Warehouse operators count pallet stock by sending people up in lifts with hand scanners, which is slow and blocks the aisle. They need a small battery-powered quadcopter that a trained pilot flies along the racking to read labels, with live pictures from a camera beside the label reader. It also works in open storage yards, where it should hold heading and position by compass and satellite. It travels ready to fly on a half-pallet trolley and uses the battery packs that customers already own. Customers replace damaged propellers and arms themselves, with hand tools.

The seller is a small maker of trade drones, with two assemblers at benches and a small machining cell. It has no composite lay-up, and every new mould has to pay for itself at this volume.

| Need | Target or limit |
|---|---|
| Yearly volume | 1,000 |
| Plan size, propellers turning | 800 x 600 mm at most |
| Height | 200 mm at most |
| Mass with battery, without added payload | 1,400 g |
| Added payload at the reader's window | 80 g |
| Battery pack (given) | 11.1 V, 4,000 mAh, 145 x 48 x 31 mm, 358 g, XT60 connector |
| Thrust, fully loaded | at least twice the weight |
| Hover time, fully loaded | at least 10 min |
| Level landing on its legs alone | 0.5 m/s |
| Knock on the camera lens, the satellite receiver or the picture transmitter's support | 30 N |
| Air | dry, 0 to 40 °C |
| Parts and assembly | €450 at most |

## Design

**What the pack and the trolley allow**

The battery is given, so hover time depends on how much air I can move inside 800 x 600 mm. I choose 10 x 5 inch propellers, 254 mm across. The motors stand at x = ±225, y = 137 in front and x = ±182, y = -137 behind, so the swept plan is 704 x 528 mm. Neighbouring tips on one side pass 23 mm apart. Eleven-inch propellers would overlap there unless the arms grew longer, softer and heavier. Eight-inch ones need about a quarter more hover power, since induced power goes with 1/diameter.

Adding up the parts gives about 1,540 g, or 1.62 kg with the payload. Each rotor then lifts 4.0 N. At 8,500 rpm a propeller should lift 9.9 N for 0.16 N m, so hover takes about 0.065 N m at 5,400 rpm, or 37 W at the shaft. Four of these at some 80% efficiency draw about 16.5 A, and the electronics 0.5 A. Using 80% of the pack gives 3.2 Ah / 17 A = 11.3 min. The eight-inch propellers would fall to about 9.1 min and miss the target.

The front pair stands wider for the camera's sake. The lens is at x = 62. With the front motors at 182 their discs would reach in to x = 55 and sweep over it; at 225 they stop at x = 98.

**A frame around the battery**

A moulded body shell would look tidier, but it needs a large tool for 1,000 aircraft a year. I use two 1.6 mm glass-epoxy plates from a board house, 37 mm apart on eight aluminium standoffs. The lower plate is also the power distribution board in heavy copper, which saves a separate board and its wiring. The pack slides in from the tail between the plates, onto a 2 mm pad and against a padded wall: 31 + 2 leaves 4 mm for the straps. On top, the pack would bring its current nearer to the compass; underneath there is only 15 mm to the floor.

The pack fills the tail as far forward as y = -38, so the rear arms are rooted ahead of it and sweep back 39 degrees. The front arms lean forward 20 degrees. All four are the same piece, so one mould makes 4,000 a year.

**Arms that are also legs**

Carbon tubes are stiff, but each would need a motor clamp, a root clamp and a separate leg. At this cost and with two assemblers I prefer one moulding in PA6-GF30 that holds motor pad, truss and leg. It parts at its top face, and a single slide forms the leg's windows.

Thrust barely loads it: 10 N at 175 mm is 1.75 N m, which the plates take as 47 N each across their 37 mm. Landing sets the 12 mm depth of the beam. The radio receiver hangs lowest, 5.4 mm above the feet. At an estimated 6.6 N/mm per damp arm, four arms store 4 x ½ x 6.6 x 5.4² = 385 mJ before it touches. Landing at 0.5 m/s brings 203 mJ, plus 86 mJ from the weight sinking 5.4 mm. The foot force is then at most 36 N, and the two 3.6 mm rails see about 30 MPa at the truss's inner end.

**Rotor drives**

A geared motor would add wear and a second shaft, so the propeller clamps straight to a 900 rpm/V outrunner with a bought 22 x 16 mm stator. Its constant is 0.0106 N m/A. Hover uses about half of the rated 0.12 N m. Full thrust needs 0.16 of the 0.17 N m peak, a thin margin that suits bursts only. It draws 15 A a motor, 60 A in all, which is where the fuse, the XT60 and the firmware limit stand.

Torque goes from magnets through steel ring and aluminium cap to the propeller adapter. The shaft carries lift, through a clip and shim to the lower of two 3 x 7 x 3 bearings. A curved washer preloads the pair with 7 N. Base, cap and adapter are turned and then milled, which needs no tooling at 4,000 a year.

The speed controllers are tied under the arms, mostly in the downwash. Their leads pass through the arch between the arm's feet. Three bullet connectors part each motor from its controller.

**Keeping the compass away from the current**

The battery leads lie 4.2 mm apart and carry 17 A. At 40 mm, on the top plate, such a pair makes about 9 µT, against roughly 20 µT of horizontal earth field. At 107 mm it makes about 1 µT. So the satellite receiver with the compass stands on a mast, its base 67 mm above the plate.

A 30 N knock there acts 59 mm above the mast's socket: 1,770 N mm on a 4 mm rod is 282 MPa. Aluminium 6061 would yield at about 276, so the rod is 7075, at about 500. Pegs and cross pins keep the compass aligned with the frame.

**A nose that floats**

Reader and camera share a 2 mm glass-epoxy plate on four hollow silicone dampers. Bolted down, they would take the rotors' 90 Hz shake directly; I estimate that a fifth gets through the dampers. The nose overhangs the front pair, so that pair carries more than the whole weight and the rear pair is pulled upward. At full thrust with the payload I estimate 4.9 N on the worst damper, against 7.2 N where it folds. Headed pins with washers keep the nose on if a damper tears.

The flight controller sits on foam tape in a moulded case. Its plugs latch outside the wall, and leads of unlike pin-out get unlike plugs. It lifts out through a window in the top plate.

**Putting it together**

Motors are built first, then screwed to the arms. Arms and standoffs go on the lower plate, and the supply leads are soldered. Flight controller, receiver and battery wall follow, then the nose. The top plate arrives with its mast and closes the frame. The transmitter goes on its bent aluminium bracket, and the pack is plugged in last. In service a propeller comes off with one nut. An arm needs six M2.5 screws undone, its ties cut, three bullets parted and the motor moved over on its four M3 screws, with no soldering.

**Check against the brief**

- Plan size is met at 704 x 528 mm without propeller guards, which must keep within 800 x 600, and height at 169 mm to the aerial's tip.
- Mass is missed: about 1,540 g against 1,400. Plates and arms are where I would look for savings. They must be lightened as far as thrust, landing and the 30 N knock allow, and since propeller guards add to the 140 g excess, I have to ask the buyer whether what then remains above 1,400 g is acceptable.
- Thrust is met by calculation: 39.6 N against 15.9 N, or 2.5 times; the 60 A limit trims this slightly, and leaves over 3 N for the weight of propeller guards.
- Hover time, 11.3 min by calculation, is to be tested with the 80 g payload and propeller guards aboard, also at 0 °C, where a lithium pack gives less. So is the landing, which rests on the estimated arm stiffness.
- The 80 g payload is to be tested at full thrust, since the dampers' strength is an estimate.
- The 1,000 a year is to be tested on the two assemblers' benches.
- The given pack fits, with its XT60 at the tail: its 48 mm go between standoffs 60.5 mm apart, and its 31 mm into the 35 mm above the pad.
- The knock is to be tested. The mast rod has its margin, and the transmitter's bracket sees about 100 MPa at its first screw hole against 193, but the camera's push goes through soft dampers, at about 20 N sideways on the worst one, as the lens stands 62 mm off the middle, and what they and their pins stand that way has yet to be worked out.
- Heat is to be tested: I estimate 106 °C at the controllers' switches in still air of 40 °C, against 150 allowed.
- Arm replacement is to be tried with customers' tools.
- Reading labels and sending live pictures are to be tried in flight along racking.
- Holding heading and position in a yard isn't shown. At 60 A the leads make about 4 µT at the compass, up to 12 degrees of error, so the firmware must correct for the measured current, and that needs a flight test.
- Cost is not costed. One arm mould, the plate that doubles as power board and the bought stators serve it. The design needs ten moulds in all, and whether each pays for itself at this volume isn't costed either.

The propellers have no guards, so aisles must be cleared. That won't keep every hand away, so each propeller needs a hoop round its tips, inside the 48 mm that the plan limit leaves at either side, the 36 mm in front and behind, and the 23 mm that front and rear hoops must share; its weight and its cost in hover time have to be worked out, and so have the stays that hold it some 40 mm above the arm, too stiff for a hand to push it into the blades. Hover power goes with weight to the power of 1.5, so 10 min, with 18.7 A for the motors, allows 1.62 kg x (18.7 / 16.5)^(2/3) = 1.76 kg. That leaves about 35 g for each hoop with its stays, less whatever their drag in the downwash costs. A hoop stops a hand only from the side, so aisles must be cleared even then. The model below has neither these hoops nor the lighter plates and arms yet, and it can't be released without them.

Some other weak spots stay open. Nothing is sealed against rain, so in a yard it may fly only in the dry. In a harder landing the radio receiver touches the floor; it needs longer legs if that happens at 0.5 m/s. The centre of gravity lies about 9 mm behind the middle without payload; 80 g at the nose brings it back. Steel racking will disturb the compass and a roof blocks satellites, so indoors the pilot holds position by hand. The pack has no cut-out of its own, and low voltage is left to the firmware, which must land the aircraft at 3.5 V a cell and stop the motors at 3 V; both have to be proved before release.

design.py (build123d, millimetres) builds the pieces and their assembly, and ends with product, the parts list, where each made piece names the folder of its shop programs. Its other words: bodies: what moves as one, the first standing still; joins: how the copies of a body hold; joints: a tree, each at 0 in the pose drawn; cables: drawn only; order: each copy with the way it comes from, and how far; show: about six seconds of the product at work; in_place: wound, tied or threaded where it sits; yearly: how many are made in a year; spec: the ratings, loads, sizes and flows of such a product; drives: what moves each axis; tools: tool points with their payload; balances: it walks, flies, swims or balances. Part 1 of 3:

FILE: design.py
"""Warehouse inventory quadcopter: a long two-plate frame with four moulded arms. x is starboard, y forward."""
import math

from build123d import *


ON_FLOOR = (Align.CENTER, Align.CENTER, Align.MIN)
HANGING = (Align.CENTER, Align.CENTER, Align.MAX)
DRAFT = 1
SHUT_OFF_DRAFT = 3  # where a mould's halves shut on each other

# Rotor axes: x, y and heading of the starboard arms
FRONT_MOTOR, FRONT_HEADING = (225, 137), 20
REAR_MOTOR, REAR_HEADING = (182, -137), -39

# Plates: outlines are starboard halves of (x, y, corner radius)
PLATE_T = 1.6
BOTTOM_Z = 15.4
DECK_Z = BOTTOM_Z + PLATE_T
STANDOFF_D, STANDOFF_L = 5.5, 37
STANDOFF_THREAD = 7
TOP_Z = DECK_Z + STANDOFF_L
ROOF_Z = TOP_Z + PLATE_T
STANDOFFS = [(33, -155), (34, -95), (42.5, -49.5), (50, 112)]
M25, M25_CLEAR = 2.5, 2.7
ROOT_EDGE = [(48, -53, 5), (47, -38, 6), (63, -18, 5), (48, 20, 70), (73, 62, 5), (60, 96, 8)]
BOTTOM_EDGE = [(22, -170, 12), (41, -157, 5), (30, -144, 3), (37, -135, 6), (37, -112, 10), (33, -105, 4), (41, -95, 5),
               (30, -84, 3), (39, -74, 6), (38, -60, 6), *ROOT_EDGE, (63, 120, 20), (69, 146, 6), (35, 150, 4), (35, 121, 5)]
TOP_EDGE = [(18, -171, 14), (40, -158, 5), (31, -146, 8), (32, -108, 15), (41, -95, 6), (31, -82, 10), (34, -62, 12),
            *ROOT_EDGE, (56, 119, 6), (32, 119, 10), (20, 110, 15)]
STRAP_W, STRAP_T = 20, 1.2
STRAP_YS = (-126, -68)
STRAP_SLOT = (3, 22)
TAIL_SLOT_AT, TAIL_SLOT = (16, -97), (5, 20)
MID_SLOT_Y, MID_SLOT = -16, (4, 10)
CONTROLLER_Y = 39
BOARD_PATTERNS = (30.5, 45)  # square patterns of flight electronics, M3
SPARE_HOLES = [(17, -23), (-17, -23), (17, -8), (-17, -8), (0, 90), (0, 98), (0, 106)]
SPARE_D = 3.2
# Solder lands and parts of the power board: all are on top, so that no live copper faces the floor
BATTERY_PADS = [(10, -0.5), (10, -15)]  # plus, minus
MAIN_FUSE, MAIN_FUSE_AT = (12.5, 10, 6.8), (-5, 0)
DRIVE_PAD_U, DRIVE_PAD_V = -190, 4.5
REGULATOR_PADS = [(-24.5, -5), (-27.5, -2)]
VIDEO_PORTS = {"transmitter": (46, 41), "camera": (40, 104)}
VIDEO_SOCKET, VIDEO_SOCKET_PLUG, VIDEO_MATED_H, VIDEO_PITCH = (10, 5, 6.6), (7.8, 3.6, 6.9), 8.6, 2  # JST PH, three ways, top entry
TOP_WINDOW_YS, TOP_WINDOW = (-143, -109, -75), (36, 26, 6)
SERVICE_WINDOW = (50, 72, 8)  # the flight controller lifts out through it, and the puck's lead passes with its plug
TOP_CABLE_HOLE, TOP_CABLE_D = (42, 41), 14
GROMMET_BORE, GROMMET_D, GROMMET_FLANGE = 10, 18, 2  # the video lead's plug passes
PRESS_NUT_HOLE, PRESS_NUT_D, PRESS_NUT_H = 4.2, 5.6, 1.5  # broaching nut M2.5

# Arm: the origin is under the motor axis at the level of the foot, and x points outward
PAD_R, PAD_UNDER, MOTOR_Z = 21, 48, 51
PAD_END = -23
WAIST_U, WAIST_HALF = -105, 12.5
ROOT_HALF, ROOT_START, ROOT_END, ROOT_END_HALF = 15.5, -168, -200, 12.5
BEAM_UNDER, BEAM_LEVEL_U = 42, -88
STEP_U, STEP_UNDER, STEP_WALL, STEP_R = -14, 44, 2.5, 2  # the beam ends in a cross wall under the motor pad
RAIL, RIB, SPINE = 3.6, 1.6, 2
CORNER_R = 1.5  # half the wall, in the inside corners
TRUSS_START, TRUSS_END, TRUSS_BAYS = -24, -149, 5
ROOT_DECK = 4.4
FOOT_U, FOOT_V, FOOT_LENGTH = -175, 11, 9
ARCH_HALF, GUSSET_HALF = 7, 11.5
INNER_U, INNER_V = -194, 7.5
ROOT_HOLE_U, ROOT_HOLE_D = -185, 12
INSERT_HOLE_D, INSERT_HOLE_L, FOOT_CORE_D = M25 + 1, 5.5, 3  # the standard hole of a heat-set insert M2.5, 0.4 under its knurl
INSERT_L = 4
LEG_EDGE = [(-16, PAD_UNDER + 1, 0), (-12, 0, 3), (2, 0, 3), (19, PAD_UNDER + 1, 0)]
LEG_WINDOWS = [[(-11, 46, 1.5), (-9.5, 26, 2), (7.5, 29.5, 2), (13.5, 46, 1.5)],
               [(-9, 21, 2), (-7.7, 4.5, 2), (-1, 4.5, 2), (5.8, 24, 2)]]
LEG_TOP_T, LEG_FOOT_T = 5.4, 4
LEG_FILLET_U = 9  # the fillets at the leg's root begin outside the motor screws' heads
CLIP_RELIEF_D, PAD_VENT_D, PAD_VENT_V = 8, 7, 12
MOTOR_SPACINGS, M3_CLEAR = (16, 19), 3.2  # crossed M3 pairs of the 22 mm outrunner class
MOTOR_HOLES = [(s * d / 2 * math.cos(math.radians(a)), s * d / 2 * math.sin(math.radians(a)))
               for d, a in zip(MOTOR_SPACINGS, (45, 135)) for s in (1, -1)]

# Motor: heights from its mounting face
BELL_D = 27.8
BELL_BORE = 25.2
BASE_H, BASE_BEVEL = 7.5, (1.5, 2.5)
NOTCH_W, NOTCH_R = 7, 10.5
STATOR_SEAT_D, TUBE_D, TUBE_TOP, TUBE_BORE = 11, 8.96, 28.5, 6
BEARING_D, BEARING_W, BEARING_INNER_D = 7, 3, 4.3  # bearing 683
BEARING_SEAT_D = 6.99  # N7 on the outer ring
LOWER_BEARING_Z, UPPER_BEARING_Z = 0, TUBE_TOP - BEARING_W
STATOR_D, STATOR_BORE, STACK_Z, STACK_H, TEETH = 22, 9, 11.5, 16, 12
TOOTH_W, COIL_END = 1.8, 2.2
AIR_GAP, POLES, MAGNET_ARC, MAGNET_L = 0.25, 14, 21, 17
RING_Z, RING_TOP = 8.2, 30
SPIGOT_D, SPIGOT_L, CAP_BORE = BELL_BORE - 0.04, 2, 23.5  # 0.04 of play in the ring, for retaining compound
COMB_H, COMB_GAP = 1.5, 4.7  # teeth on the spigot space the magnets
CAP_UNDER, CAP_RIM, CAP_CONE, CAP_TOP, HUB_D = 31, 32.2, 33.2, 36.5, 16
CAP_VENTS, CAP_VENT_R, CAP_VENT_D = 6, 10, 3.3
SHAFT_D, SHAFT_FIT, SHAFT_FROM, SHAFT_TO = 3, 2.98, -2.5, 38.5
SHIM_D, SHIM_T = 4.5, 0.5
CLIP_GROOVE_D, CLIP_GROOVE_W, CLIP_T = 2.3, 0.65, 0.6  # DIN 6799
SPACER_BORE = 3.1
# A curved washer over the spacer takes up 0.2 of scatter each way, and preloads the bearings with 7 N
PRELOAD_BORE, PRELOAD_D, PRELOAD_T, PRELOAD_FREE, PRELOAD_FITTED = 3.2, 8, 0.15, 1.1, 0.8
SPACER_L = CAP_UNDER - PRELOAD_FITTED - TUBE_TOP
SET_SCREW_Z, SET_SCREW_ANGLE, SET_SCREW_L = 34.8, 60, 5
ADAPTER_H, ADAPTER_SCREWS, ADAPTER_SCREW_R = 5, 3, 5.1
M2, M2_CLEAR, M2_SINK_D, M2_SINK_H = 2, 2.2, 4, 2.1
SERRATION_R, SERRATION_H, SERRATION_ANGLES = 5.9, 0.4, range(30, 91, 15)  # V grooves between the screws grip the hub
PILOT_D, PILOT_L = 3.1, SHAFT_TO - CAP_TOP  # the shaft is pressed home against the pilot's floor
STUD_D, STUD_L, STUD_PLAIN = 5, 18.5, 7  # M5 propeller stud
PROP_Z = CAP_TOP + ADAPTER_H
EDGE = 0.3  # lead-in and edge break

# Propeller 10 x 5 inch: rows of radius, width in plan, thickness and height of the chord's middle
PROP_PITCH, PROP_HUB_D, PROP_HUB_H, PROP_BORE = 127, 14, 8, 5.1
BLADE_ROWS = [(3, 10, 4, 3.2), (15, 13, 3.4, 2.8), (27, 18, 3, 2.1), (39, 22, 2.7, 1.6), (51, 24.5, 2.5, 1.6), (63, 25, 2.3, 1.8),
              (75, 24, 2.1, 2), (87, 22, 1.9, 2.3), (99, 19, 1.7, 2.6), (111, 15, 1.5, 2.8), (121, 10, 1.3, 3), (127, 4, 1.2, 3.2)]
BLADE_ROOT_ANGLES = (0, 22, 27)
TRAILING_EDGE = 0.6  # the thinnest edge that the mould fills
# Flat-bottomed aerofoil with a round nose: control points of back and face, as shares of the chord and the thickness
AEROFOIL_BACK, AEROFOIL_FACE = [(0, 0.7), (0.2, 1.1), (0.8, 0.8)], [(0, -0.4), (0.2, -0.1), (0.8, -0.2)]
PROP_ANGLES = (60, 60, 50, 100)  # from each arm's axis

# Speed controllers, under the arms
DRIVE_U, DRIVE_L, DRIVE_W = -119, 52, 25
SLEEVE_L, SLEEVE_H, SLEEVE_T, SLEEVE_R = 57, 8, 0.4, 3
DRIVE_Z = BEAM_UNDER - SLEEVE_H / 2
DRIVE_POWER_PADS = [(-22.5, 4), (-22.5, -4)]
DRIVE_PHASE_PADS = [(22.5, y) for y in (-7.5, 0, 7.5)]
DRIVE_SIGNAL_PADS = [(x, 0) for x in (-20.2, -22.3, -24.4)]  # throttle, current and their return
POWER_PAD_HOLE, PHASE_PAD_HOLE, SIGNAL_PAD_HOLE = 1.8, 1.5, 0.8
CAN_D, CAN_L, CAN_Y, CAN_LEAD_D, CAN_LEAD_L = 6.3, 11, 8.2, 0.6, 4  # two capacitors lie off the inlet end, a lead on each face of the board
CAN_X = -DRIVE_L / 2 - 0.5
TIE_W, TIE_T, TIE_US = 2.5, 1, (-130, -98)
BULLET_D, BULLET_L, BULLET_U, BULLET_PITCH = 4.6, 20, -66, 5.2
REGULATOR, REGULATOR_U = (40, 20, 11), -108
FERRITE_D, FERRITE_BORE, FERRITE_H = 18, 10, 6

# Battery and its leads
BATTERY, BATTERY_Y, BATTERY_WRAP = (48, 145, 31), -110.5, 0.4
BATTERY_PAD = (42, 120, 2)
BATTERY_PAD_Y = -102
BATTERY_Z = DECK_Z + BATTERY_PAD[2]
STOP_W, STOP_PAD, STOP_PLAY = 44, (40, 26, 2), 0.1  # a padded wall between the plates stops the pack
STOP_TAB, STOP_TAB_X, STOP_RELIEF = 8, 13, 0.6
STOP_Y = BATTERY_Y + BATTERY[1] / 2 + STOP_PAD[2] + PLATE_T / 2
KEEPER, KEEPER_AT, KEEPER_ANGLE = (20, 84, STRAP_T), (4, -92), 4
XT60_AT, XT60_TILT, XT60_HALF = (42, -153, 64), -19, (8, 13, 16)  # XT60: 16 x 8 section
XT60_PITCH, XT60_CUP_D, XT60_CUP_L = 7.2, 4.2, 4
XT60_BACK, XT60_FRONT = 4 - XT60_HALF[1], XT60_HALF[1] + 3
LEAD_D, LEAD_PITCH, LEAD_SLEEVE_L = 4, 4.2, 14  # 12 AWG
POWER_WAY = [(42, -118.5, 48), (41.5, -104.5, 33), (41.5, -91, 24.5), (44.5, -72, 22), (51, -55, 22)]  # the sleeved pair, from the plug forward
POWER_HEADING, POWER_STEPS = 64, 16
LEAD_TIE_Z, LEAD_TIE_X, LEAD_TIE_YS = 30, 43.8, (-109.4, -89.2)  # it is tied to the second standoff
BALANCE_AT, BALANCE_PLUG = (-22, -222, 54), (5, 8, 12.5)  # JST XH, four ways

# Moulded cases: width, length, height, and the screws' half spacings
CASE_WALL, CASE_R, CASE_EDGE, TRAY_H = 2, 4, 2.5, 5
CASE_LIP, CASE_PLAY = (0.9, 1.2), 0.15
POST_D, POST_SINK_D, POST_FLOOR, POST_HOLE = 7, 4.6, 1.4, 2.5
BOSS_D, BOSS_PILOT = 4.6, 1.9
CONTROLLER_CASE, CONTROLLER_SCREWS = (46, 54, 17), (16, 20)
CONTROLLER_GAP = 1  # round the board
CONTROLLER_BOARD = (*[side - 2 * (CASE_WALL + CONTROLLER_GAP) for side in CONTROLLER_CASE[:2]], 2)
CONTROLLER_TAPE = (36, 26, 2)
CONTROLLER_PEG_D, CONTROLLER_PEG_L = 2.6, 3.4  # two pegs line the case up in the plate's inner hole pattern, and clear it in flight
CONTROLLER_Z = DECK_Z + CONTROLLER_TAPE[2]
SOCKET_H, SOCKET_L, SOCKET_PITCH, SOCKET_ENDS, SOCKET_WALL = 4.25, 4.05, 1.25, 4.5, 1  # JST GH, side entry
PLUG_IN, PLUG_OUT, PLUG_GRIP = 2.6, 3.1, 0.04  # JST GH housing
USB_SOCKET = (5, 7.5, 2.5)  # micro-B
# The sockets stand on tongues of the flight board that reach through the case's wall, so each plug's latch lies outside
PORT_SET_BACK, TONGUE_MARGIN = 0.7, 0.7
# Ports: the way each faces, its place along that wall, and its contacts. Leads of unlike pin-out have unlike plugs
PORTS = {"front right": (0, 11.5, 3), "front left": (180, -11.5, 3), "rear left": (180, 11.5, 3), "rear right": (0, -11.5, 3),
         "supply": (-90, -6, 5), "receiver": (-90, 6.7, 4), "reader": (90, -7, 4), "puck": (90, 6, 6)}
USB_PORT, USB_TONGUE = (180, 0), 10
LAMP_AT, LIGHT_PIPE_D, LIGHT_PIPE_L, LIGHT_PIPE_HOLE = (13.5, 4.5), 3, 9.5, 3.1
BUZZER_AT, SOUND_HOLE_D, SOUND_HOLE_R = (10.5, 11.2), 1.5, 2.6
BOOT_AT, BOOT_HOLE_D = (-2.5, -9.5), 2.5  # a pin reaches the boot loader's button
RECEIVER, RECEIVER_Y, TAPE_T = (28, 22, 9), -158, 1
RECEIVER_BAY, RECEIVER_PINS, RECEIVER_SEAM_Z = (7, 22, 4.5), 8, 2  # a row of pins lies in its rear face
SMALL_TAPE = (22, 18, TAPE_T)
PAD_CORNER = 2

# Mast and puck
MAST_Y, MAST_D, MAST_BORE, MAST_SOCKET = -20, 4, 4.1, 9
MAST_END_ROOM = 0.5  # behind each sawn end, so that the cross pins alone set the rod's depth
MAST_BORE_L = MAST_SOCKET + MAST_END_ROOM
FOOT_D, FOOT_T, FOOT_BOSS_D, FOOT_H, FOOT_SCREW_R = 26, 4, 8, 14, 9.5
HEAD_D, HEAD_T, HEAD_CONE_D, HEAD_TIP_D, HEAD_H = 26, 2, 11, 6.5, 11
PUCK_Z, PUCK_D, PUCK_BASE_H, PUCK_H, PUCK_WALL = 123, 46, 5, 11.5, 2
PUCK_SCREW_R, PUCK_SCREW_ANGLE, PUCK_SCREWS = 17.5, 70, 3
PUCK_CABLE_Y, PUCK_CABLE_D = 19, 2.4  # the lead lies in a slot that is open to the front rim
PUCK_SEAT_D, PUCK_SEAT_Z, PUCK_PILOT, PUCK_SINK_H = 28, 3.2, 0.5, 1.9
SATELLITE_D, SATELLITE_T, PATCH = 40, 1, (25, 25, 4)
# The compass keeps the frame's heading by a peg in its board, two pegs in the mast's head, and a cross pin at each end of the rod
PEG_D, PEG_HOLE, PEG_L, HEAD_PEG_R = 2, 2.1, 1.8, 9.5
CROSS_PIN_D, CROSS_PIN_L, CROSS_PIN_IN = 1.5, 8, 2.5  # ISO 8752, so far from the rod's ends
FOOT_PIN_Z, HEAD_PIN_Z = FOOT_H - MAST_SOCKET + CROSS_PIN_IN, MAST_SOCKET - CROSS_PIN_IN
MAST_FROM = ROOF_Z + FOOT_H - MAST_SOCKET
MAST_L = PUCK_Z + PUCK_PILOT - HEAD_H + MAST_SOCKET - MAST_FROM

# Nose
# Hollow balls of 50 Shore A carry the overhanging nose at full thrust, and keep the rotors' vibration from it
DAMPER_GAP, DAMPER_BALL_D, DAMPER_WALL, DAMPER_SHOULDER = 7, 11, 1, 0.5
DAMPER_NECK_D, DAMPER_BORE, DAMPER_HEAD_D, DAMPER_HEAD_H = 8, 6.4, 10.4, 1.5
DAMPERS = [(20, 86), (42, 140)]
# Anti-drop pins: each plugs its damper's lower neck, stands free in the upper one, and ends in a washer wider than the plate's hole
PIN_HEAD_H, PIN_SEAT_D, PIN_STEM_D, PIN_END_D, PIN_PLAY, PIN_TIP = 1.2, 6.45, 4, 3, 1.5, 1.2
PIN_WASHER = (3.2, 9, 0.8)  # ISO 7093 M3
PIN_END_ROOM = 0.2  # under the clip, for the thickest washer
NOSE_Z = DECK_Z + DAMPER_GAP
NOSE_T = 2
NOSE_TOP = NOSE_Z + NOSE_T
PIN_SHOULDER = DAMPER_GAP + NOSE_T + DAMPER_HEAD_H + PIN_PLAY
PIN_GROOVE = PIN_SHOULDER + PIN_WASHER[2] + PIN_END_ROOM
NOSE_FORK = [(29, 122, 6), (29, 77, 8), (11, 77, 8), (11, 102, 8)]  # its tails carry the rear dampers
NOSE_EDGE = [(50, 127, 8), (78, 146, 6), (78, 174, 6), (40, 178, 8), (27, 204, 10), (6, 220, 12), (-34, 220, 12),
             (-54, 203, 10), (-48, 160, 30), (-54, 129, 7)]
NOSE_SLOT_YS, NOSE_SLOT_W = (182, 192, 202), 4.5
NOSE_SLOT_SPANS = ((-43, -15), (17, 27))
READER_CASE, READER_SCREWS, READER_AT = (56, 54, 24), (21, 20), (-8, 175)
READER_PAD = (48, 46, 2)
READER_Z = NOSE_TOP + READER_PAD[2]
READER_WINDOW_X, READER_WINDOW, PANE = -7, (17, 14), (21, 15, 1)
READER_CABLE_X, READER_CABLE_NOTCH = -10, (4, 5)
READER_STRAP_Y, READER_BAND_X = 162, 4
SHEET_T, BEND_R = 1.9, 2
CAMERA_X, CAMERA_Y, CAMERA_Z = 62, 152, 42
CAMERA_SIDE, CAMERA_SCREW_X = 28, 11
CAMERA_BRACKET_W, CAMERA_BRACKET_TOP, CAMERA_FOOT_L, CAMERA_HOLE_D = 28, 53, 19, 14.5
CAMERA_FOOT_HOLES = [(-8, 13), (8, 13)]
LENS_D, LENS_HEAD_D, LENS_L, LENS_HEAD_L = 18, 24, 38, 13

# Video transmitter on its bracket over the front right root
VIDEO, VIDEO_Y, VIDEO_Z = (8, 28, 27), 70, 80
VIDEO_BRACKET_X, VIDEO_BRACKET_Y, VIDEO_BRACKET_W, VIDEO_FOOT_L, VIDEO_BRACKET_TOP = 53, 71, 26, 19, 104
VIDEO_X = VIDEO_BRACKET_X + SHEET_T + TAPE_T + VIDEO[0] / 2
AERIAL_Y, AERIAL_L = 59, 59

ARMS = [Pos(*FRONT_MOTOR) * Rot(0, 0, FRONT_HEADING), Pos(-FRONT_MOTOR[0], FRONT_MOTOR[1]) * Rot(0, 0, 180 - FRONT_HEADING),
        Pos(-REAR_MOTOR[0], REAR_MOTOR[1]) * Rot(0, 0, 180 - REAR_HEADING), Pos(*REAR_MOTOR) * Rot(0, 0, REAR_HEADING)]
CORNERS = ["front right", "front left", "rear left", "rear right"]


def on(place, *point):
    """A point of a placed piece, in the product's frame."""
    return tuple((place * Pos(*point)).position)


def both_sides(points):
    return [(s * x, y) for x, y in points for s in (1, -1)]


def lean(height, draft=DRAFT):
    return height * math.tan(math.radians(draft))


FOOT_SCREWS = [on(arm, FOOT_U, s * FOOT_V)[:2] for arm in ARMS for s in (1, -1)]
INNER_SCREWS = [on(arm, INNER_U, s * INNER_V)[:2] for arm in ARMS for s in (1, -1)]
DRIVE_PADS = [on(arm, DRIVE_PAD_U, s * DRIVE_PAD_V)[:2] for arm in ARMS for s in (1, -1)]
MAST_SCREWS = [on(Pos(0, MAST_Y) * Rot(0, 0, a), FOOT_SCREW_R, 0)[:2] for a in (45, 135, 225, 315)]
STRAP_SLOT_X = BATTERY[0] / 2 + STRAP_T / 2


def rounded_outline(corners):
    """A face through corners (x, y, radius)."""
    with BuildSketch(mode=Mode.PRIVATE) as outline:
        points = [c[:2] for c in corners]
        clockwise = sum(a[0] * b[1] - a[1] * b[0] for a, b in zip(points, points[1:] + points[:1])) < 0
        Polygon(*(points[::-1] if clockwise else points), align=None)
        for x, y, radius in corners:
            if radius:
                fillet(outline.vertices().sort_by_distance((x, y, 0))[0], radius)
    return outline.sketch


def mirrored(half):
    return half + [(-x, y, r) for x, y, r in reversed(half)]


def turned(profile):
    """A solid of revolution about z through points (radius, z)."""
    with BuildPart(mode=Mode.PRIVATE) as body:
        with BuildSketch(Plane.XZ):
            Polygon(*profile, align=None)
        revolve(axis=Axis.Z)
    return body.part


def drafted(face, z0, z1, draft=DRAFT):
    """A face at z0, drawn to z1 and narrowing on the way."""
    with BuildPart(mode=Mode.PRIVATE) as body:
        with BuildSketch(Plane.XY.offset(z0) if z1 > z0 else Plane((0, 0, z0), (1, 0, 0), (0, 0, -1))):
            add(face if z1 > z0 else face.mirror(Plane.XZ))
        extrude(amount=abs(z1 - z0), taper=draft)
    return body.part


def pocket(face, z0, z1, draft=DRAFT, radius=CORNER_R):
    """A drafted hollow that is rounded into its floor at z1."""
    with BuildPart(mode=Mode.PRIVATE) as hollow:
        add(drafted(face, z0, z1, draft))
        fillet(hollow.faces().sort_by(Axis.Z)[-1 if z1 > z0 else 0].edges(), radius)
    return hollow.part


def rounded_rectangle(width, length, radius):
    with BuildSketch(mode=Mode.PRIVATE) as face:
        RectangleRounded(width, length, radius)
    return face.sketch


# ---------------------------------------------------------------- frame

def stop_slots():
    """The slots that take the battery stop's tabs."""
    with BuildSketch(mode=Mode.PRIVATE) as slots:
        with Locations(*both_sides([(STOP_TAB_X, STOP_Y)])):
            RectangleRounded(STOP_TAB + 0.8, PLATE_T + 2 * STOP_PLAY, 0.5)
    return slots.sketch


def make_bottom_plate():
    """The lower frame plate, which is also the power distribution board."""
    with BuildPart() as plate:
        with BuildSketch():
            add(rounded_outline(mirrored(BOTTOM_EDGE)))
            with Locations(*FOOT_SCREWS, *both_sides(STANDOFFS)):
                Circle(M25_CLEAR / 2, mode=Mode.SUBTRACT)
            with Locations(*both_sides([(STRAP_SLOT_X, y) for y in STRAP_YS])):
                RectangleRounded(*STRAP_SLOT, 1, mode=Mode.SUBTRACT)
            with Locations(*both_sides([TAIL_SLOT_AT])):
                SlotOverall(TAIL_SLOT[1], TAIL_SLOT[0], rotation=90, mode=Mode.SUBTRACT)
            with Locations((0, MID_SLOT_Y)):
                SlotOverall(MID_SLOT[1], MID_SLOT[0], rotation=90, mode=Mode.SUBTRACT)
            for side in BOARD_PATTERNS:
                with Locations((0, CONTROLLER_Y)), GridLocations(side, side, 2, 2):
                    Circle(SPARE_D / 2, mode=Mode.SUBTRACT)
            add(stop_slots(), mode=Mode.SUBTRACT)
            for places, d in ((SPARE_HOLES, SPARE_D), (both_sides(DAMPERS), DAMPER_NECK_D)):
                with Locations(*places):
                    Circle(d / 2, mode=Mode.SUBTRACT)
        extrude(amount=PLATE_T)
    return plate.part


def make_top_plate():
    with BuildPart() as plate:
        with BuildSketch():
            add(rounded_outline(mirrored(TOP_EDGE)))
            with Locations(*FOOT_SCREWS, *INNER_SCREWS, *both_sides(STANDOFFS)):
                Circle(M25_CLEAR / 2, mode=Mode.SUBTRACT)
            with Locations(*MAST_SCREWS):
                Circle(PRESS_NUT_HOLE / 2, mode=Mode.SUBTRACT)
            with Locations(*[(0, y) for y in TOP_WINDOW_YS]):
                RectangleRounded(*TOP_WINDOW, mode=Mode.SUBTRACT)
            with Locations((0, CONTROLLER_Y)):
                RectangleRounded(*SERVICE_WINDOW, mode=Mode.SUBTRACT)
            with Locations(TOP_CABLE_HOLE):
                Circle(TOP_CABLE_D / 2, mode=Mode.SUBTRACT)
            add(stop_slots(), mode=Mode.SUBTRACT)
        extrude(amount=PLATE_T)
    return plate.part


def make_battery_stop():
    """Drawn flat: y is its height over the bottom plate."""
    height = STANDOFF_L - STOP_PLAY
    with BuildPart() as wall:
        with BuildSketch():
            with Locations((0, height / 2)):
                RectangleRounded(STOP_W, height, 1)
                with GridLocations(2 * STOP_TAB_X, 0, 2, 1):
                    RectangleRounded(STOP_TAB, height + 2 * PLATE_T, 0.6)
                    with GridLocations(STOP_TAB + 2 * STOP_RELIEF, height, 2, 2):  # reliefs at the tabs' roots
                        Circle(STOP_RELIEF, mode=Mode.SUBTRACT)
        extrude(amount=PLATE_T)
    return wall.part


def reader_strap_slots():
    return [(READER_AT[0] + s * (READER_CASE[0] + STRAP_T) / 2, READER_STRAP_Y) for s in (1, -1)]


def make_nose_plate():
    with BuildPart() as plate:
        with BuildSketch():
            add(rounded_outline(NOSE_EDGE + mirrored(NOSE_FORK)[::-1]))
            with Locations(*both_sides(DAMPERS)):
                Circle(DAMPER_NECK_D / 2, mode=Mode.SUBTRACT)
            with Locations(*[(CAMERA_X + x, CAMERA_Y + y) for x, y in CAMERA_FOOT_HOLES]):
                Circle(M3_CLEAR / 2, mode=Mode.SUBTRACT)
            for left, right in NOSE_SLOT_SPANS:
                with Locations(*[((left + right) / 2, y) for y in NOSE_SLOT_YS if right < 0 or y < NOSE_SLOT_YS[-1]]):
                    SlotOverall(right - left, NOSE_SLOT_W, mode=Mode.SUBTRACT)
            with Locations(*reader_strap_slots()):
                RectangleRounded(*STRAP_SLOT, 1.3, mode=Mode.SUBTRACT)
            with Locations((READER_BAND_X, READER_AT[1])), GridLocations(0, READER_CASE[1] + STRAP_T, 1, 2):
                RectangleRounded(*STRAP_SLOT, 1.3, rotation=90, mode=Mode.SUBTRACT)
        extrude(amount=NOSE_T)
    return plate.part


def make_standoff():
    r = STANDOFF_D / 2
    with BuildPart() as standoff:
        Cylinder(r, STANDOFF_L, align=ON_FLOOR)
        chamfer(standoff.edges().filter_by(GeomType.CIRCLE), EDGE)
        Cylinder(M25 / 2, STANDOFF_THREAD, align=ON_FLOOR, mode=Mode.SUBTRACT)
        with Locations((0, 0, STANDOFF_L)):
            Cylinder(M25 / 2, STANDOFF_THREAD, align=HANGING, mode=Mode.SUBTRACT)
    return standoff.part


def beam_half(u):
    """Half the arm's width: one arc from the motor pad through the waist to the root."""
    return WAIST_HALF + (ROOT_HALF - WAIST_HALF) * ((u - WAIST_U) / (ROOT_START - WAIST_U)) ** 2


def arm_plan():
    flank = (PAD_R * math.cos(math.radians(99)), PAD_R * math.sin(math.radians(99)))
    with BuildSketch(mode=Mode.PRIVATE) as plan:
        with BuildLine():
            ThreePointArc((flank[0], -flank[1]), (PAD_R, 0), flank)
            for s in (1, -1):
                ThreePointArc((flank[0], s * flank[1]), (WAIST_U, s * WAIST_HALF), (ROOT_START, s * ROOT_HALF))
            back = FOOT_U - FOOT_LENGTH / 2 - 2
            Polyline((ROOT_START, ROOT_HALF), (back, ROOT_HALF), (ROOT_END, ROOT_END_HALF), (ROOT_END, -ROOT_END_HALF), (back, -ROOT_HALF), (ROOT_START, -ROOT_HALF))
        make_face()
        fillet(plan.vertices().group_by(Axis.X)[0], 4)
    return plan.sketch


def truss_openings():
    """Triangles between the spine, one rail and the zigzag ribs."""
    step = (TRUSS_END - TRUSS_START) / TRUSS_BAYS / 2
    knots = [(u, (beam_half(u) - RAIL + RIB / 2) * (k % 2) + (SPINE - RIB) / 2 * (1 - k % 2)) for k in range(2 * TRUSS_BAYS + 1) for u in [TRUSS_START + k * step]]
    rail = lambda u: (u, beam_half(u) - RAIL + RIB / 2)
    corners = [rail(TRUSS_START), *knots, rail(TRUSS_END)]
    faces = []
    for triangle in zip(corners, corners[1:], corners[2:]):
        a, b, c = (Vector(*p) for p in triangle)
        sides = [(b - c).length, (a - c).length, (a - b).length]
        centre = (a * sides[0] + b * sides[1] + c * sides[2]) / sum(sides)
        inscribed = (b - a).cross(c - a).length / sum(sides)
        inner = [centre + (p - centre) * (1 - RIB / 2 / inscribed) for p in (a, b, c)]
        faces.append(rounded_outline([(p.X, p.Y, 0.7) for p in inner]))
    return faces


def motor_recess():
    with BuildSketch(mode=Mode.PRIVATE) as recess:
        r = PAD_R - RAIL + 0.2
        with BuildLine():
            ThreePointArc((0, -r), (r, 0), (0, r))
            Polyline((0, r), (PAD_END, beam_half(PAD_END) - RAIL), (PAD_END, RAIL - beam_half(PAD_END)), (0, -r))
        make_face()
        fillet(recess.vertices().group_by(Axis.X)[0], 3)
    return pocket(recess.sketch, TOP_Z + 0.5, MOTOR_Z, 3)


def leg_windows(reach=LEG_TOP_T):
    """The leg's two windows, which open towards +y for the slide."""
    with BuildPart(mode=Mode.PRIVATE) as windows:
        for corners in LEG_WINDOWS:
            with BuildSketch(Plane.XZ.offset(LEG_TOP_T / 2 + 0.5)):
                add(rounded_outline(corners))
            extrude(amount=-reach - LEG_TOP_T / 2 - 0.5, taper=-DRAFT)
    return windows.part


def foot_bore():
    """Insert seats at both ends of a foot, and the cored hole between them."""
    seat, core, middle = INSERT_HOLE_D / 2, FOOT_CORE_D / 2, (DECK_Z + TOP_Z) / 2
    return turned([(0, DECK_Z), (seat, DECK_Z), (seat, DECK_Z + INSERT_HOLE_L), (core, DECK_Z + INSERT_HOLE_L), (core - 0.15, middle),
                   (core, TOP_Z - INSERT_HOLE_L), (seat, TOP_Z - INSERT_HOLE_L), (seat, TOP_Z), (0, TOP_Z)])


def make_arm():
    deck, front, back = TOP_Z - ROOT_DECK, FOOT_U + FOOT_LENGTH / 2 - 0.5, FOOT_U - FOOT_LENGTH / 2
    with BuildPart() as arm:
        add(drafted(arm_plan(), TOP_Z, DECK_Z, 0.6))
        with BuildSketch(Plane.XZ):  # side view: pad, beam, gusset, foot and root tab
            add(rounded_outline([(PAD_R + 1, TOP_Z + 1, 0), (ROOT_END - 1, TOP_Z + 1, 0), (ROOT_END - 1, deck, 0), (back - lean(deck - DECK_Z), deck, 2),
                                 (back, DECK_Z, 0), (front, DECK_Z, 0), (front + 1, BEAM_UNDER, 21), (BEAM_LEVEL_U, BEAM_UNDER, 0),
                                 (STEP_U - lean(PAD_UNDER - STEP_UNDER), STEP_UNDER, 1), (STEP_U, PAD_UNDER, STEP_R), (PAD_R + 1, PAD_UNDER, 0)]))
        extrude(amount=PAD_R + 1, both=True, mode=Mode.INTERSECT)
        cross_wall = TRUSS_END - RIB
        room = [(cross_wall, GUSSET_HALF, 2), (front + 1.2, GUSSET_HALF + 0.6, 2), (front - 0.5, ARCH_HALF + 0.4, 2), (ROOT_END, ARCH_HALF + 0.4, 2)]
        add(pocket(rounded_outline(room + [(u, -v, r) for u, v, r in reversed(room)]), DECK_Z - 1, deck, 0.6), mode=Mode.SUBTRACT)
        with Locations(((cross_wall + front) / 2 + 0.7, 0)):  # the deck is thinned to the wall outward of its thick seats
            add(pocket(rounded_rectangle(cross_wall - front - 2, 2 * GUSSET_HALF - 1.4, 2), deck - 2, TOP_Z - RAIL + 0.4), mode=Mode.SUBTRACT)
        truss = [drafted(face, BEAM_UNDER - 1, TOP_Z + 1, 0.6) for face in truss_openings()]
        add(truss + [opening.mirror(Plane.XZ) for opening in truss], mode=Mode.SUBTRACT)
        add(motor_recess(), mode=Mode.SUBTRACT)
        bay_l, bay_w = STEP_U - STEP_WALL - PAD_END, beam_half(PAD_END) - RAIL - SPINE / 2
        with Locations((PAD_END + bay_l / 2, 0)), GridLocations(0, bay_w + SPINE, 1, 2):  # the pad is cored behind the cross wall
            add(pocket(rounded_rectangle(bay_l, bay_w, 1.2), BEAM_UNDER, PAD_UNDER, radius=SPINE / 2), mode=Mode.SUBTRACT)
        with BuildPart() as leg:
            for start, end, radius in ((-PAD_R, -LEG_FILLET_U, CORNER_R), (-LEG_FILLET_U, LEG_FILLET_U, 0), (LEG_FILLET_U, PAD_R, CORNER_R)):
                with BuildSketch(Plane.YZ.offset(start)):
                    add(rounded_outline(mirrored([(LEG_FOOT_T / 2, 0, 0), (LEG_TOP_T / 2, PAD_UNDER, radius), (LEG_TOP_T, PAD_UNDER, 0), (LEG_TOP_T, PAD_UNDER + 1, 0)])))
                extrude(amount=end - start)
            with BuildSketch(Plane.XZ):
                add(rounded_outline(LEG_EDGE))
            extrude(amount=PAD_R, both=True, mode=Mode.INTERSECT)
            add(leg_windows(), mode=Mode.SUBTRACT)
        with BuildSketch(Plane.XY.offset(PAD_UNDER)):
            with Locations(*MOTOR_HOLES):
                Circle(M3_CLEAR / 2)
            with GridLocations(0, 2 * PAD_VENT_V, 1, 2):
                Circle(PAD_VENT_D / 2)
        extrude(amount=MOTOR_Z - PAD_UNDER, mode=Mode.SUBTRACT)
        with Locations((0, 0, MOTOR_Z)):
            Cone(CLIP_RELIEF_D / 2, CLIP_RELIEF_D / 2 + lean(6), 6, align=HANGING, mode=Mode.SUBTRACT)
        with Locations((ROOT_HOLE_U, 0, deck)):
            Cone(ROOT_HOLE_D / 2, ROOT_HOLE_D / 2 - lean(ROOT_DECK), ROOT_DECK, align=ON_FLOOR, mode=Mode.SUBTRACT)
        with Locations((INNER_U, 0, deck)), GridLocations(0, 2 * INNER_V, 1, 2):
            Cylinder(INSERT_HOLE_D / 2, ROOT_DECK, align=ON_FLOOR, mode=Mode.SUBTRACT)
        with Locations((FOOT_U, FOOT_V), (FOOT_U, -FOOT_V)):
            add(foot_bore(), mode=Mode.SUBTRACT)
    return arm.part


# ---------------------------------------------------------------- motor

def make_motor_base():
    r, seat = BELL_D / 2, BEARING_SEAT_D / 2
    with BuildPart() as base:
        add(turned([(seat + EDGE, 0), (r - BASE_BEVEL[0], 0), (r, BASE_BEVEL[1]), (r, BASE_H), (STATOR_SEAT_D / 2, BASE_H), (STATOR_SEAT_D / 2, STACK_Z),
                    (TUBE_D / 2, STACK_Z), (TUBE_D / 2, TUBE_TOP - EDGE), (TUBE_D / 2 - EDGE, TUBE_TOP), (seat + EDGE, TUBE_TOP), (seat, TUBE_TOP - EDGE),
                    (seat, UPPER_BEARING_Z), (TUBE_BORE / 2, UPPER_BEARING_Z), (TUBE_BORE / 2, LOWER_BEARING_Z + BEARING_W),
                    (seat, LOWER_BEARING_Z + BEARING_W), (seat, EDGE)]))
        with BuildSketch():  # air notches; the leads leave through one
            with PolarLocations(NOTCH_R + NOTCH_W / 2, 4):
                SlotCenterToCenter(NOTCH_W, NOTCH_W)
            with Locations(*MOTOR_HOLES):
                Circle(3 / 2)
        extrude(amount=BASE_H, mode=Mode.SUBTRACT)
    return base.part


def make_stator_core():
    with BuildPart() as core:
        with BuildSketch(Plane.XY.offset(STACK_Z)):
            Circle(STATOR_D / 2)
            Circle(STATOR_D / 2 - 0.8, mode=Mode.SUBTRACT)
            with PolarLocations(STATOR_D / 2, TEETH, 180 / TEETH):
                Rectangle(3, 1.4, mode=Mode.SUBTRACT)
            with PolarLocations(8, TEETH):
                Rectangle(5, TOOTH_W)
            Circle(6.2)
            Circle(STATOR_BORE / 2, mode=Mode.SUBTRACT)
        extrude(amount=STACK_H)
    return core.part


def make_stator_winding():
    with BuildPart() as coil:
        with BuildSketch(Plane.YZ.offset(6.4)):
            RectangleRounded(3.1, STACK_H + 2 * COIL_END - 1.5, 1.2)
        with BuildSketch(Plane.YZ.offset(9.8)):
            RectangleRounded(4.9, STACK_H + 2 * COIL_END, 2)
        loft()
        Box(STATOR_D, TOOTH_W, STACK_H, mode=Mode.SUBTRACT)
    with BuildPart() as winding:
        with Locations((0, 0, STACK_Z + STACK_H / 2)), PolarLocations(0, TEETH):
            add(coil.part)
        with BuildSketch(Plane.XY.offset(STACK_Z - COIL_END - 0.3)):  # the links from coil to coil
            Circle(8.4)
            Circle(7, mode=Mode.SUBTRACT)
        extrude(amount=1.3)
    return winding.part


def make_magnet():
    with BuildPart() as magnet:
        with BuildSketch(Plane.XZ.rotated((0, 0, -MAGNET_ARC / 2))):
            with Locations((STATOR_D / 2 + AIR_GAP, RING_TOP - SPIGOT_L - MAGNET_L)):
                Rectangle(BELL_BORE / 2 - 0.03 - STATOR_D / 2 - AIR_GAP, MAGNET_L, align=Align.MIN)
        revolve(axis=Axis.Z, revolution_arc=MAGNET_ARC)
    return magnet.part


def make_flux_ring():
    with BuildPart() as ring:
        with Locations((0, 0, RING_Z)):
            Cylinder(BELL_D / 2, RING_TOP - RING_Z, align=ON_FLOOR)
            Cylinder(BELL_BORE / 2, RING_TOP - RING_Z, align=ON_FLOOR, mode=Mode.SUBTRACT)
        chamfer(ring.edges().filter_by(GeomType.CIRCLE), 0.2)
    return ring.part


def make_motor_cap():
    r, spigot, bore, under = BELL_D / 2, SPIGOT_D / 2, SHAFT_FIT / 2, RING_TOP - SPIGOT_L - COMB_H
    with BuildPart() as cap:
        add(turned([(bore + EDGE, CAP_UNDER), (CAP_BORE / 2, CAP_UNDER), (CAP_BORE / 2, under), (spigot - EDGE, under), (spigot, under + EDGE), (spigot, RING_TOP),
                    (r, RING_TOP), (r, CAP_RIM), (HUB_D / 2, CAP_CONE), (HUB_D / 2, CAP_TOP - EDGE), (HUB_D / 2 - EDGE, CAP_TOP), (bore, CAP_TOP), (bore, CAP_UNDER + EDGE)]))
        with Locations((0, 0, under)), PolarLocations(spigot, POLES):  # a seat for each magnet
            Box(spigot - CAP_BORE / 2 + 3, COMB_GAP, COMB_H, align=ON_FLOOR, mode=Mode.SUBTRACT)
        with BuildSketch(Plane.XY.offset(CAP_UNDER)):
            with PolarLocations(CAP_VENT_R, CAP_VENTS, 180 / CAP_VENTS):
                Circle(CAP_VENT_D / 2)
            with PolarLocations(ADAPTER_SCREW_R, ADAPTER_SCREWS):
                Circle(M2 / 2)
        extrude(amount=CAP_TOP - CAP_UNDER, mode=Mode.SUBTRACT)
        with Locations(Pos(0, 0, SET_SCREW_Z) * Rot(0, 0, SET_SCREW_ANGLE) * Rot(0, 90, 0)):
            Cylinder(M2 / 2, HUB_D / 2, align=ON_FLOOR, mode=Mode.SUBTRACT)
    return cap.part


CLIP_TOP = LOWER_BEARING_Z - SHIM_T


def make_motor_shaft():
    r, groove = SHAFT_D / 2, CLIP_GROOVE_D / 2
    with BuildPart() as shaft:
        add(turned([(0, SHAFT_FROM), (r - EDGE, SHAFT_FROM), (r, SHAFT_FROM + EDGE), (r, CLIP_TOP - CLIP_GROOVE_W), (groove, CLIP_TOP - CLIP_GROOVE_W),
                    (groove, CLIP_TOP), (r, CLIP_TOP), (r, SHAFT_TO - EDGE), (r - EDGE, SHAFT_TO), (0, SHAFT_TO)]))
    return shaft.part


def make_ring(bore, outside, height):
    with BuildPart() as ring:
        Cylinder(outside / 2, height, align=ON_FLOOR)
        Cylinder(bore / 2, height, align=ON_FLOOR, mode=Mode.SUBTRACT)
    return ring.part


def make_bearing_spacer():
    return make_ring(SPACER_BORE, SHIM_D, SPACER_L)


def make_preload_washer():
    """At its free height: its hollow side faces the cap, which presses the rims down."""
    r, rise = PRELOAD_D / 2, PRELOAD_FREE - PRELOAD_T
    bend = (r ** 2 + rise ** 2) / (2 * rise)
    with BuildPart() as washer:
        with BuildSketch(Plane.XZ), Locations((0, bend + PRELOAD_T)):
            Circle(bend + PRELOAD_T)
            Circle(bend, mode=Mode.SUBTRACT)
        extrude(amount=PRELOAD_D, both=True)
        add(make_ring(PRELOAD_BORE, PRELOAD_D, 2 * PRELOAD_FREE).moved(Pos(0, 0, -PRELOAD_T)), mode=Mode.INTERSECT)
    return washer.part


def make_bearing_outer():
    with BuildPart() as ring:
        Cylinder(BEARING_D / 2, BEARING_W, align=ON_FLOOR)
        Cylinder(2.85, BEARING_W, align=ON_FLOOR, mode=Mode.SUBTRACT)
        with Locations((0, 0, 0.3)):  # balls and shields
            add(make_ring(BEARING_INNER_D + 0.2, 6, BEARING_W - 0.6))
    return ring.part


def serration():
    """One V groove of the propeller's seat, whose face is z = 0."""
    with BuildPart(mode=Mode.PRIVATE) as groove:
        with BuildSketch(Plane.YZ.offset(SERRATION_R)):
            Polygon((0, -SERRATION_H), (SERRATION_H, 0), (-SERRATION_H, 0), align=None)
        extrude(amount=HUB_D / 2 - SERRATION_R + 1)
        with Locations((SERRATION_R, 0)):
            Cone(0, SERRATION_H, SERRATION_H, align=HANGING, rotation=(0, 0, 90))
    return groove.part


def make_propeller_adapter():
    r, stud, top = HUB_D / 2, STUD_D / 2, ADAPTER_H + STUD_L
    with BuildPart() as adapter:
        add(turned([(0, PILOT_L), (PILOT_D / 2, PILOT_L), (PILOT_D / 2, 0), (r - EDGE, 0), (r, EDGE), (r, ADAPTER_H - EDGE), (r - EDGE, ADAPTER_H),
                    (stud, ADAPTER_H), (stud, top - 0.6), (stud - 0.6, top), (0, top)]))
        with Locations((0, 0, ADAPTER_H)), PolarLocations(ADAPTER_SCREW_R, ADAPTER_SCREWS):
            Cylinder(M2_CLEAR / 2, ADAPTER_H, align=HANGING, mode=Mode.SUBTRACT)
            Cylinder(M2_SINK_D / 2, M2_SINK_H, align=HANGING, mode=Mode.SUBTRACT)
        with PolarLocations(0, ADAPTER_SCREWS), Locations(*[Pos(0, 0, ADAPTER_H) * Rot(0, 0, angle) for angle in SERRATION_ANGLES]):
            add(serration(), mode=Mode.SUBTRACT)
    return adapter.part


def blade_stations(hand):
    """Radius, thickness, and the trailing and leading edges (y, z). hand: 1 turns anticlockwise from above."""
    stations = []
    for k, (radius, width, thickness, middle) in enumerate(BLADE_ROWS):
        slope = math.tan(math.radians(BLADE_ROOT_ANGLES[k])) if k < len(BLADE_ROOT_ANGLES) else min(PROP_PITCH / (2 * math.pi * radius), 0.48)
        stations.append((radius, thickness, (-hand * width / 2, middle - slope * width / 2), (hand * width / 2, middle + slope * width / 2)))
    return stations


PROP_PARTING = BLADE_ROWS[0][3]


def propeller(hand):
    with BuildPart() as blade:
        for radius, thickness, trailing, leading in blade_stations(hand):
            tail, nose, land = Vector(*trailing), Vector(*leading), Vector(0, TRAILING_EDGE / 2)
            with BuildSketch(Plane.YZ.offset(radius)):
                with BuildLine():
                    for side, end in ((AEROFOIL_BACK, tail + land), (AEROFOIL_FACE, tail - land)):
                        Bezier(nose, *[nose + (tail - nose) * along + Vector(0, thickness * rise) for along, rise in side], end)
                    Line(tail + land, tail - land)
                make_face()
        loft()
    with BuildPart() as prop:
        r = PROP_HUB_D / 2
        add(turned([(0, 0), (r - lean(PROP_PARTING), 0), (r, PROP_PARTING), (r - lean(PROP_HUB_H - PROP_PARTING), PROP_HUB_H), (0, PROP_HUB_H)]))
        with PolarLocations(0, 2):
            add(blade.part)
        Cylinder(PROP_BORE / 2, PROP_HUB_H, align=ON_FLOOR, mode=Mode.SUBTRACT)
    return prop.part


def make_propeller_ccw():
    return propeller(1)


def make_propeller_cw():
    return propeller(-1)


# ---------------------------------------------------------------- electrics

def make_drive_board():
    with BuildPart() as board:
        with BuildSketch():
            RectangleRounded(DRIVE_L, DRIVE_W, 2)
            for places, d in ((DRIVE_POWER_PADS, POWER_PAD_HOLE), (DRIVE_PHASE_PADS, PHASE_PAD_HOLE), (DRIVE_SIGNAL_PADS, SIGNAL_PAD_HOLE)):
                with Locations(*places):
                    Circle(d / 2, mode=Mode.SUBTRACT)
        extrude(amount=PLATE_T)
    return board.part


def make_drive_capacitor():
    """The can hangs under z = 0, and its leads rise from there."""
    with BuildPart() as can:
        Cylinder(CAN_D / 2, CAN_L, align=HANGING)
        fillet(can.edges().filter_by(GeomType.CIRCLE), 0.5)
        with GridLocations(PLATE_T + CAN_LEAD_D, 0, 2, 1):
            Cylinder(CAN_LEAD_D / 2, CAN_LEAD_L, align=ON_FLOOR)
    return can.part


def make_drive_sleeve():
    """Heat-shrink tube as shrunk: it draws in beyond the board's ends."""
    with BuildPart() as sleeve:
        for wall, mode in ((0, Mode.ADD), (SLEEVE_T, Mode.SUBTRACT)):
            for x, drawn_in in ((-SLEEVE_L / 2, 1), (-DRIVE_L / 2, 0), (DRIVE_L / 2, 0), (SLEEVE_L / 2, 1)):
                with BuildSketch(Plane.YZ.offset(x)):
                    RectangleRounded(DRIVE_W + 2 * (SLEEVE_T - wall) - 2 * drawn_in, SLEEVE_H - 2 * wall - 0.6 * drawn_in, SLEEVE_R - wall)
            loft(ruled=True, mode=mode)
    return sleeve.part


def band(corners, outer, width):
    """A closed band round y between two outlines in x and z."""
    with BuildPart() as loop:
        with BuildSketch(Plane.XZ):
            add(rounded_outline(outer))
            add(rounded_outline(corners), mode=Mode.SUBTRACT)
        extrude(amount=width / 2, both=True)
    return loop.part


def make_tie(under=0):
    """A cable tie round arm and speed controller, and round what hangs under them."""
    half, low = DRIVE_W / 2 + SLEEVE_T + 0.08, BEAM_UNDER - SLEEVE_H
    inner = [(half, TOP_Z, 0.1), (half, low, SLEEVE_R)] if not under else [(half, TOP_Z, 0.1), (half, low + 2, 3), (REGULATOR[1] / 2 + 0.1, low - under, 1.5)]
    outer = [(x + TIE_T, z + (TIE_T if z == TOP_Z else -TIE_T * (z == inner[-1][1])), r + TIE_T) for x, z, r in inner]
    with BuildPart() as tie:
        add(band(mirrored(inner), mirrored(outer), TIE_W))
        with Locations((0, 0, TOP_Z + TIE_T / 2)):
            Box(5, 4.7, 3.6, align=ON_FLOOR)
    return tie.part


def make_lead_tie():
    """A cable tie round a standoff and the sleeved power leads that slant past it; the origin is on the standoff's axis."""
    (x, y), r = STANDOFFS[1], STANDOFF_D / 2
    with BuildPart() as tie:
        for wall, mode in ((TIE_T, Mode.ADD), (0, Mode.SUBTRACT)):
            outer, back, front = LEAD_TIE_X - x + wall, LEAD_TIE_YS[0] - y - wall, LEAD_TIE_YS[1] - y + wall
            inner = outer - LEAD_D - 2 * (SLEEVE_T + wall)
            tangents = [math.atan2(end, inner) + math.copysign(math.acos((r + wall) / math.hypot(inner, end)), end) for end in (front, back)]
            with BuildSketch():
                Circle(r + wall)
                add(rounded_outline([*[((r + wall) * math.cos(a), (r + wall) * math.sin(a), 0) for a in tangents],
                                     *[(*corner, 1 + wall) for corner in ((inner, back), (outer, back), (outer, front), (inner, front))]]))
            extrude(amount=TIE_W / 2, both=True, mode=mode)
        with Locations((-r - TIE_T / 2, 0)):
            Box(3.6, 5, 4.7, align=(Align.MAX, Align.CENTER, Align.CENTER))
    return tie.part

def power_stations():
    """Planes square to the sleeved pair, from the plug on, each with the leads' spacing along its y."""
    start, heading = XT60_PLACE * Pos(0, XT60_FRONT, 0), Vector(on(Rot(XT60_TILT, 0, 0), 0, 1, 0))
    with BuildLine(mode=Mode.PRIVATE):
        way = Spline(start.position + heading * XT60_CUP_L, *POWER_WAY, tangents=(heading, on(Rot(0, 0, POWER_HEADING), 1, 0, 0)))
    steps = [(start.position, heading)] + [(way @ (k / POWER_STEPS), way % (k / POWER_STEPS)) for k in range(POWER_STEPS + 1)]
    pitches = [LEAD_PITCH + (XT60_PITCH - LEAD_PITCH) * spread for spread in [1, 1, 0.7, 0.25] + [0] * (POWER_STEPS - 2)]
    return [(Plane(at, Vector(0, 0, 1).cross(along), along), pitch) for (at, along), pitch in zip(steps, pitches)]


def make_power_sleeve():
    """Heat-shrink tube as shrunk over the plug's solder cups and the pair of leads; drawn in its place."""
    with BuildPart() as sleeve:
        for wall, mode in ((SLEEVE_T, Mode.ADD), (0, Mode.SUBTRACT)):
            for plane, pitch in power_stations():
                with BuildSketch(plane):
                    SlotCenterToCenter(pitch, XT60_CUP_D + 2 * wall, rotation=90)
            loft(mode=mode)
    return sleeve.part


def make_grommet():
    """As it sits in a plate whose underside is at z = 0."""
    with BuildPart() as grommet:
        with Locations((0, 0, -GROMMET_FLANGE / 2), (0, 0, PLATE_T + GROMMET_FLANGE / 2)):
            Cylinder(GROMMET_D / 2, GROMMET_FLANGE)
        fillet(grommet.edges().filter_by(GeomType.CIRCLE), 0.8)
        Cylinder(TOP_CABLE_D / 2, PLATE_T, align=ON_FLOOR)
        Cylinder(GROMMET_BORE / 2, 2 * (PLATE_T + GROMMET_FLANGE), mode=Mode.SUBTRACT)
    return grommet.part


def make_strap(across, height):
    inner = [(across / 2, height, 0.8), (across / 2, 0, 0.8)]
    outer = [(across / 2 + STRAP_T, height + STRAP_T, 0.8 + STRAP_T), (across / 2 + STRAP_T, -STRAP_T, 0.8 + STRAP_T)]
    return band(mirrored(inner), mirrored(outer), STRAP_W)


def pad(size, radius=PAD_CORNER):
    with BuildPart() as sheet:
        with BuildSketch():
            RectangleRounded(size[0], size[1], radius)
        extrude(amount=size[2])
    return sheet.part


def make_battery_pad():
    return pad(BATTERY_PAD)


def make_stop_pad():
    return pad(STOP_PAD)


def make_controller_tape():
    return pad(CONTROLLER_TAPE)


def make_reader_pad():
    return pad(READER_PAD)


def make_small_tape():
    return pad(SMALL_TAPE)


def make_pane():
    return pad(PANE, 1)


def make_module(size, radius=1.2):
    with BuildPart() as module:
        Box(*size, align=ON_FLOOR)
        fillet(module.edges(), radius)
    return module.part


def make_battery_cells():
    """Three pouch cells in a stack."""
    width, length, height = (v - 2 * BATTERY_WRAP for v in BATTERY)
    with BuildPart() as cells:
        with Locations((0, 0, BATTERY_WRAP)):
            add(make_module((width, length, height), 6 - BATTERY_WRAP))
        with Locations((0, 0, BATTERY[2] / 2)), Locations(*[(s * width / 2, 0, k * height / 6) for s in (1, -1) for k in (1, -1)]):
            Box(2, length - 16, 2, rotation=(0, 45, 0), mode=Mode.SUBTRACT)
    return cells.part


def make_battery_sleeve():
    with BuildPart() as sleeve:
        add(make_module(BATTERY, 6))
        with Locations((0, 0, BATTERY_WRAP)):
            add(make_module([v - 2 * BATTERY_WRAP for v in BATTERY], 6 - BATTERY_WRAP), mode=Mode.SUBTRACT)
        with BuildSketch(Plane.XZ.offset(BATTERY[1] / 2 - 6)):  # open where the leads leave
            with Locations((0, BATTERY[2] * 0.6)):
                RectangleRounded(BATTERY[0] - 4, BATTERY[2] * 0.66, 8)
        extrude(amount=7, mode=Mode.SUBTRACT)
    return sleeve.part


def xt60_section(inset):
    x, z = XT60_HALF[0] / 2 - inset, XT60_HALF[2] / 2 - inset
    return rounded_outline([(x, z, 0.5), (-x, z, 0.5), (-x, 2.5 - z, 0), (2.5 - x, -z, 0), (x - 2.5, -z, 0), (x, 2.5 - z, 0)])


def make_xt60(socket):
    """One half of the XT60 pair, which meets the other at y = 0."""
    end = XT60_BACK if socket else XT60_FRONT
    with BuildPart() as half:
        with BuildSketch(Plane.XZ):
            add(xt60_section(0))
        extrude(amount=-end)
        with BuildSketch(Plane.XZ.offset(-end)), GridLocations(0, XT60_PITCH, 1, 2):  # solder cups
            Circle(XT60_CUP_D / 2)
        extrude(amount=math.copysign(XT60_CUP_L, -end))
        with BuildSketch(Plane.XZ):
            add(xt60_section(0.8 - PLUG_GRIP / 2 * socket))
        extrude(amount=-7.5, mode=Mode.ADD if socket else Mode.SUBTRACT)
        with Locations((0, -5 if socket else 12, 0)), GridLocations(XT60_HALF[0], 1.6, 2, 3):  # finger grooves
            Box(0.8, 0.8, 9, mode=Mode.SUBTRACT)
    return half.part


def make_balance_plug():
    with BuildPart() as plug:
        Box(*BALANCE_PLUG)
        with Locations((BALANCE_PLUG[0] / 2, 0, 4), (BALANCE_PLUG[0] / 2, 0, -4)):  # keys
            Box(1.4, BALANCE_PLUG[1], 1)
    return plug.part


def make_bullet():
    with BuildPart() as bullet:
        Cylinder(BULLET_D / 2, BULLET_L, rotation=(0, 90, 0))
        chamfer(bullet.edges().filter_by(GeomType.CIRCLE), 0.9)
    return bullet.part


def socket_width(ways):
    return (ways - 1) * SOCKET_PITCH + SOCKET_ENDS


def make_socket(ways):
    """The mouth is at x = 0 and faces +x."""
    with BuildPart() as socket:
        Box(SOCKET_L, socket_width(ways), SOCKET_H, align=(Align.MAX, Align.CENTER, Align.MIN))
        with Locations((0, 0, SOCKET_H / 2)):
            Box(2 * PLUG_IN, socket_width(ways) - 2 * SOCKET_WALL, SOCKET_H - 1.4, mode=Mode.SUBTRACT)
    return socket.part


def make_plug(ways):
    with BuildPart() as plug:
        with Locations((-PLUG_IN, 0, SOCKET_H / 2)):
            Box(PLUG_IN + PLUG_OUT, socket_width(ways) - 2 * SOCKET_WALL + PLUG_GRIP, SOCKET_H - 1.4, align=(Align.MIN, Align.CENTER, Align.CENTER))
        with Locations((PLUG_OUT - 1, 0, SOCKET_H - 0.7)):  # latch
            Box(2, 3, 1.3, align=ON_FLOOR)
    return plug.part


def make_usb_socket():
    """The mouth is at x = 0 and faces +x."""
    length, width, height = USB_SOCKET
    with BuildPart() as socket:
        for wall, depth, mode in ((0, length, Mode.ADD), (0.3, length - 1.5, Mode.SUBTRACT)):
            half, top = width / 2 - wall, height - wall
            with BuildSketch(Plane.YZ):
                add(rounded_outline(mirrored([(half, top, 0.3), (half, wall + 0.8, 0), (half - 0.8, wall, 0)])))
            extrude(amount=-depth, mode=mode)
        with Locations((-0.8, 0, height - 1)):  # contact tongue
            Box(length - 1, 5, 0.6, align=(Align.MAX, Align.CENTER, Align.CENTER))
    return socket.part


def make_video_socket():
    with BuildPart() as socket:
        Box(*VIDEO_SOCKET, align=ON_FLOOR)
        with Locations((0, 0, VIDEO_MATED_H)):
            Box(*VIDEO_SOCKET_PLUG, align=HANGING, mode=Mode.SUBTRACT)
    return socket.part


def make_video_plug():
    width, depth, height = VIDEO_SOCKET_PLUG
    with BuildPart() as plug, Locations((0, 0, VIDEO_MATED_H)):
        Box(width + PLUG_GRIP, depth, height, align=HANGING)
        Box(width + PLUG_GRIP, depth + 0.9, 1, align=HANGING)  # grip
    return plug.part


def make_light_pipe():
    """Its head lies on z = 0."""
    with BuildPart() as pipe:
        Cylinder(LIGHT_PIPE_D / 2, LIGHT_PIPE_L, align=HANGING)
        Cylinder(LIGHT_PIPE_D / 2 + 0.4, 1, align=ON_FLOOR)
        fillet(pipe.edges().sort_by(Axis.Z)[-1], 0.8)
    return pipe.part
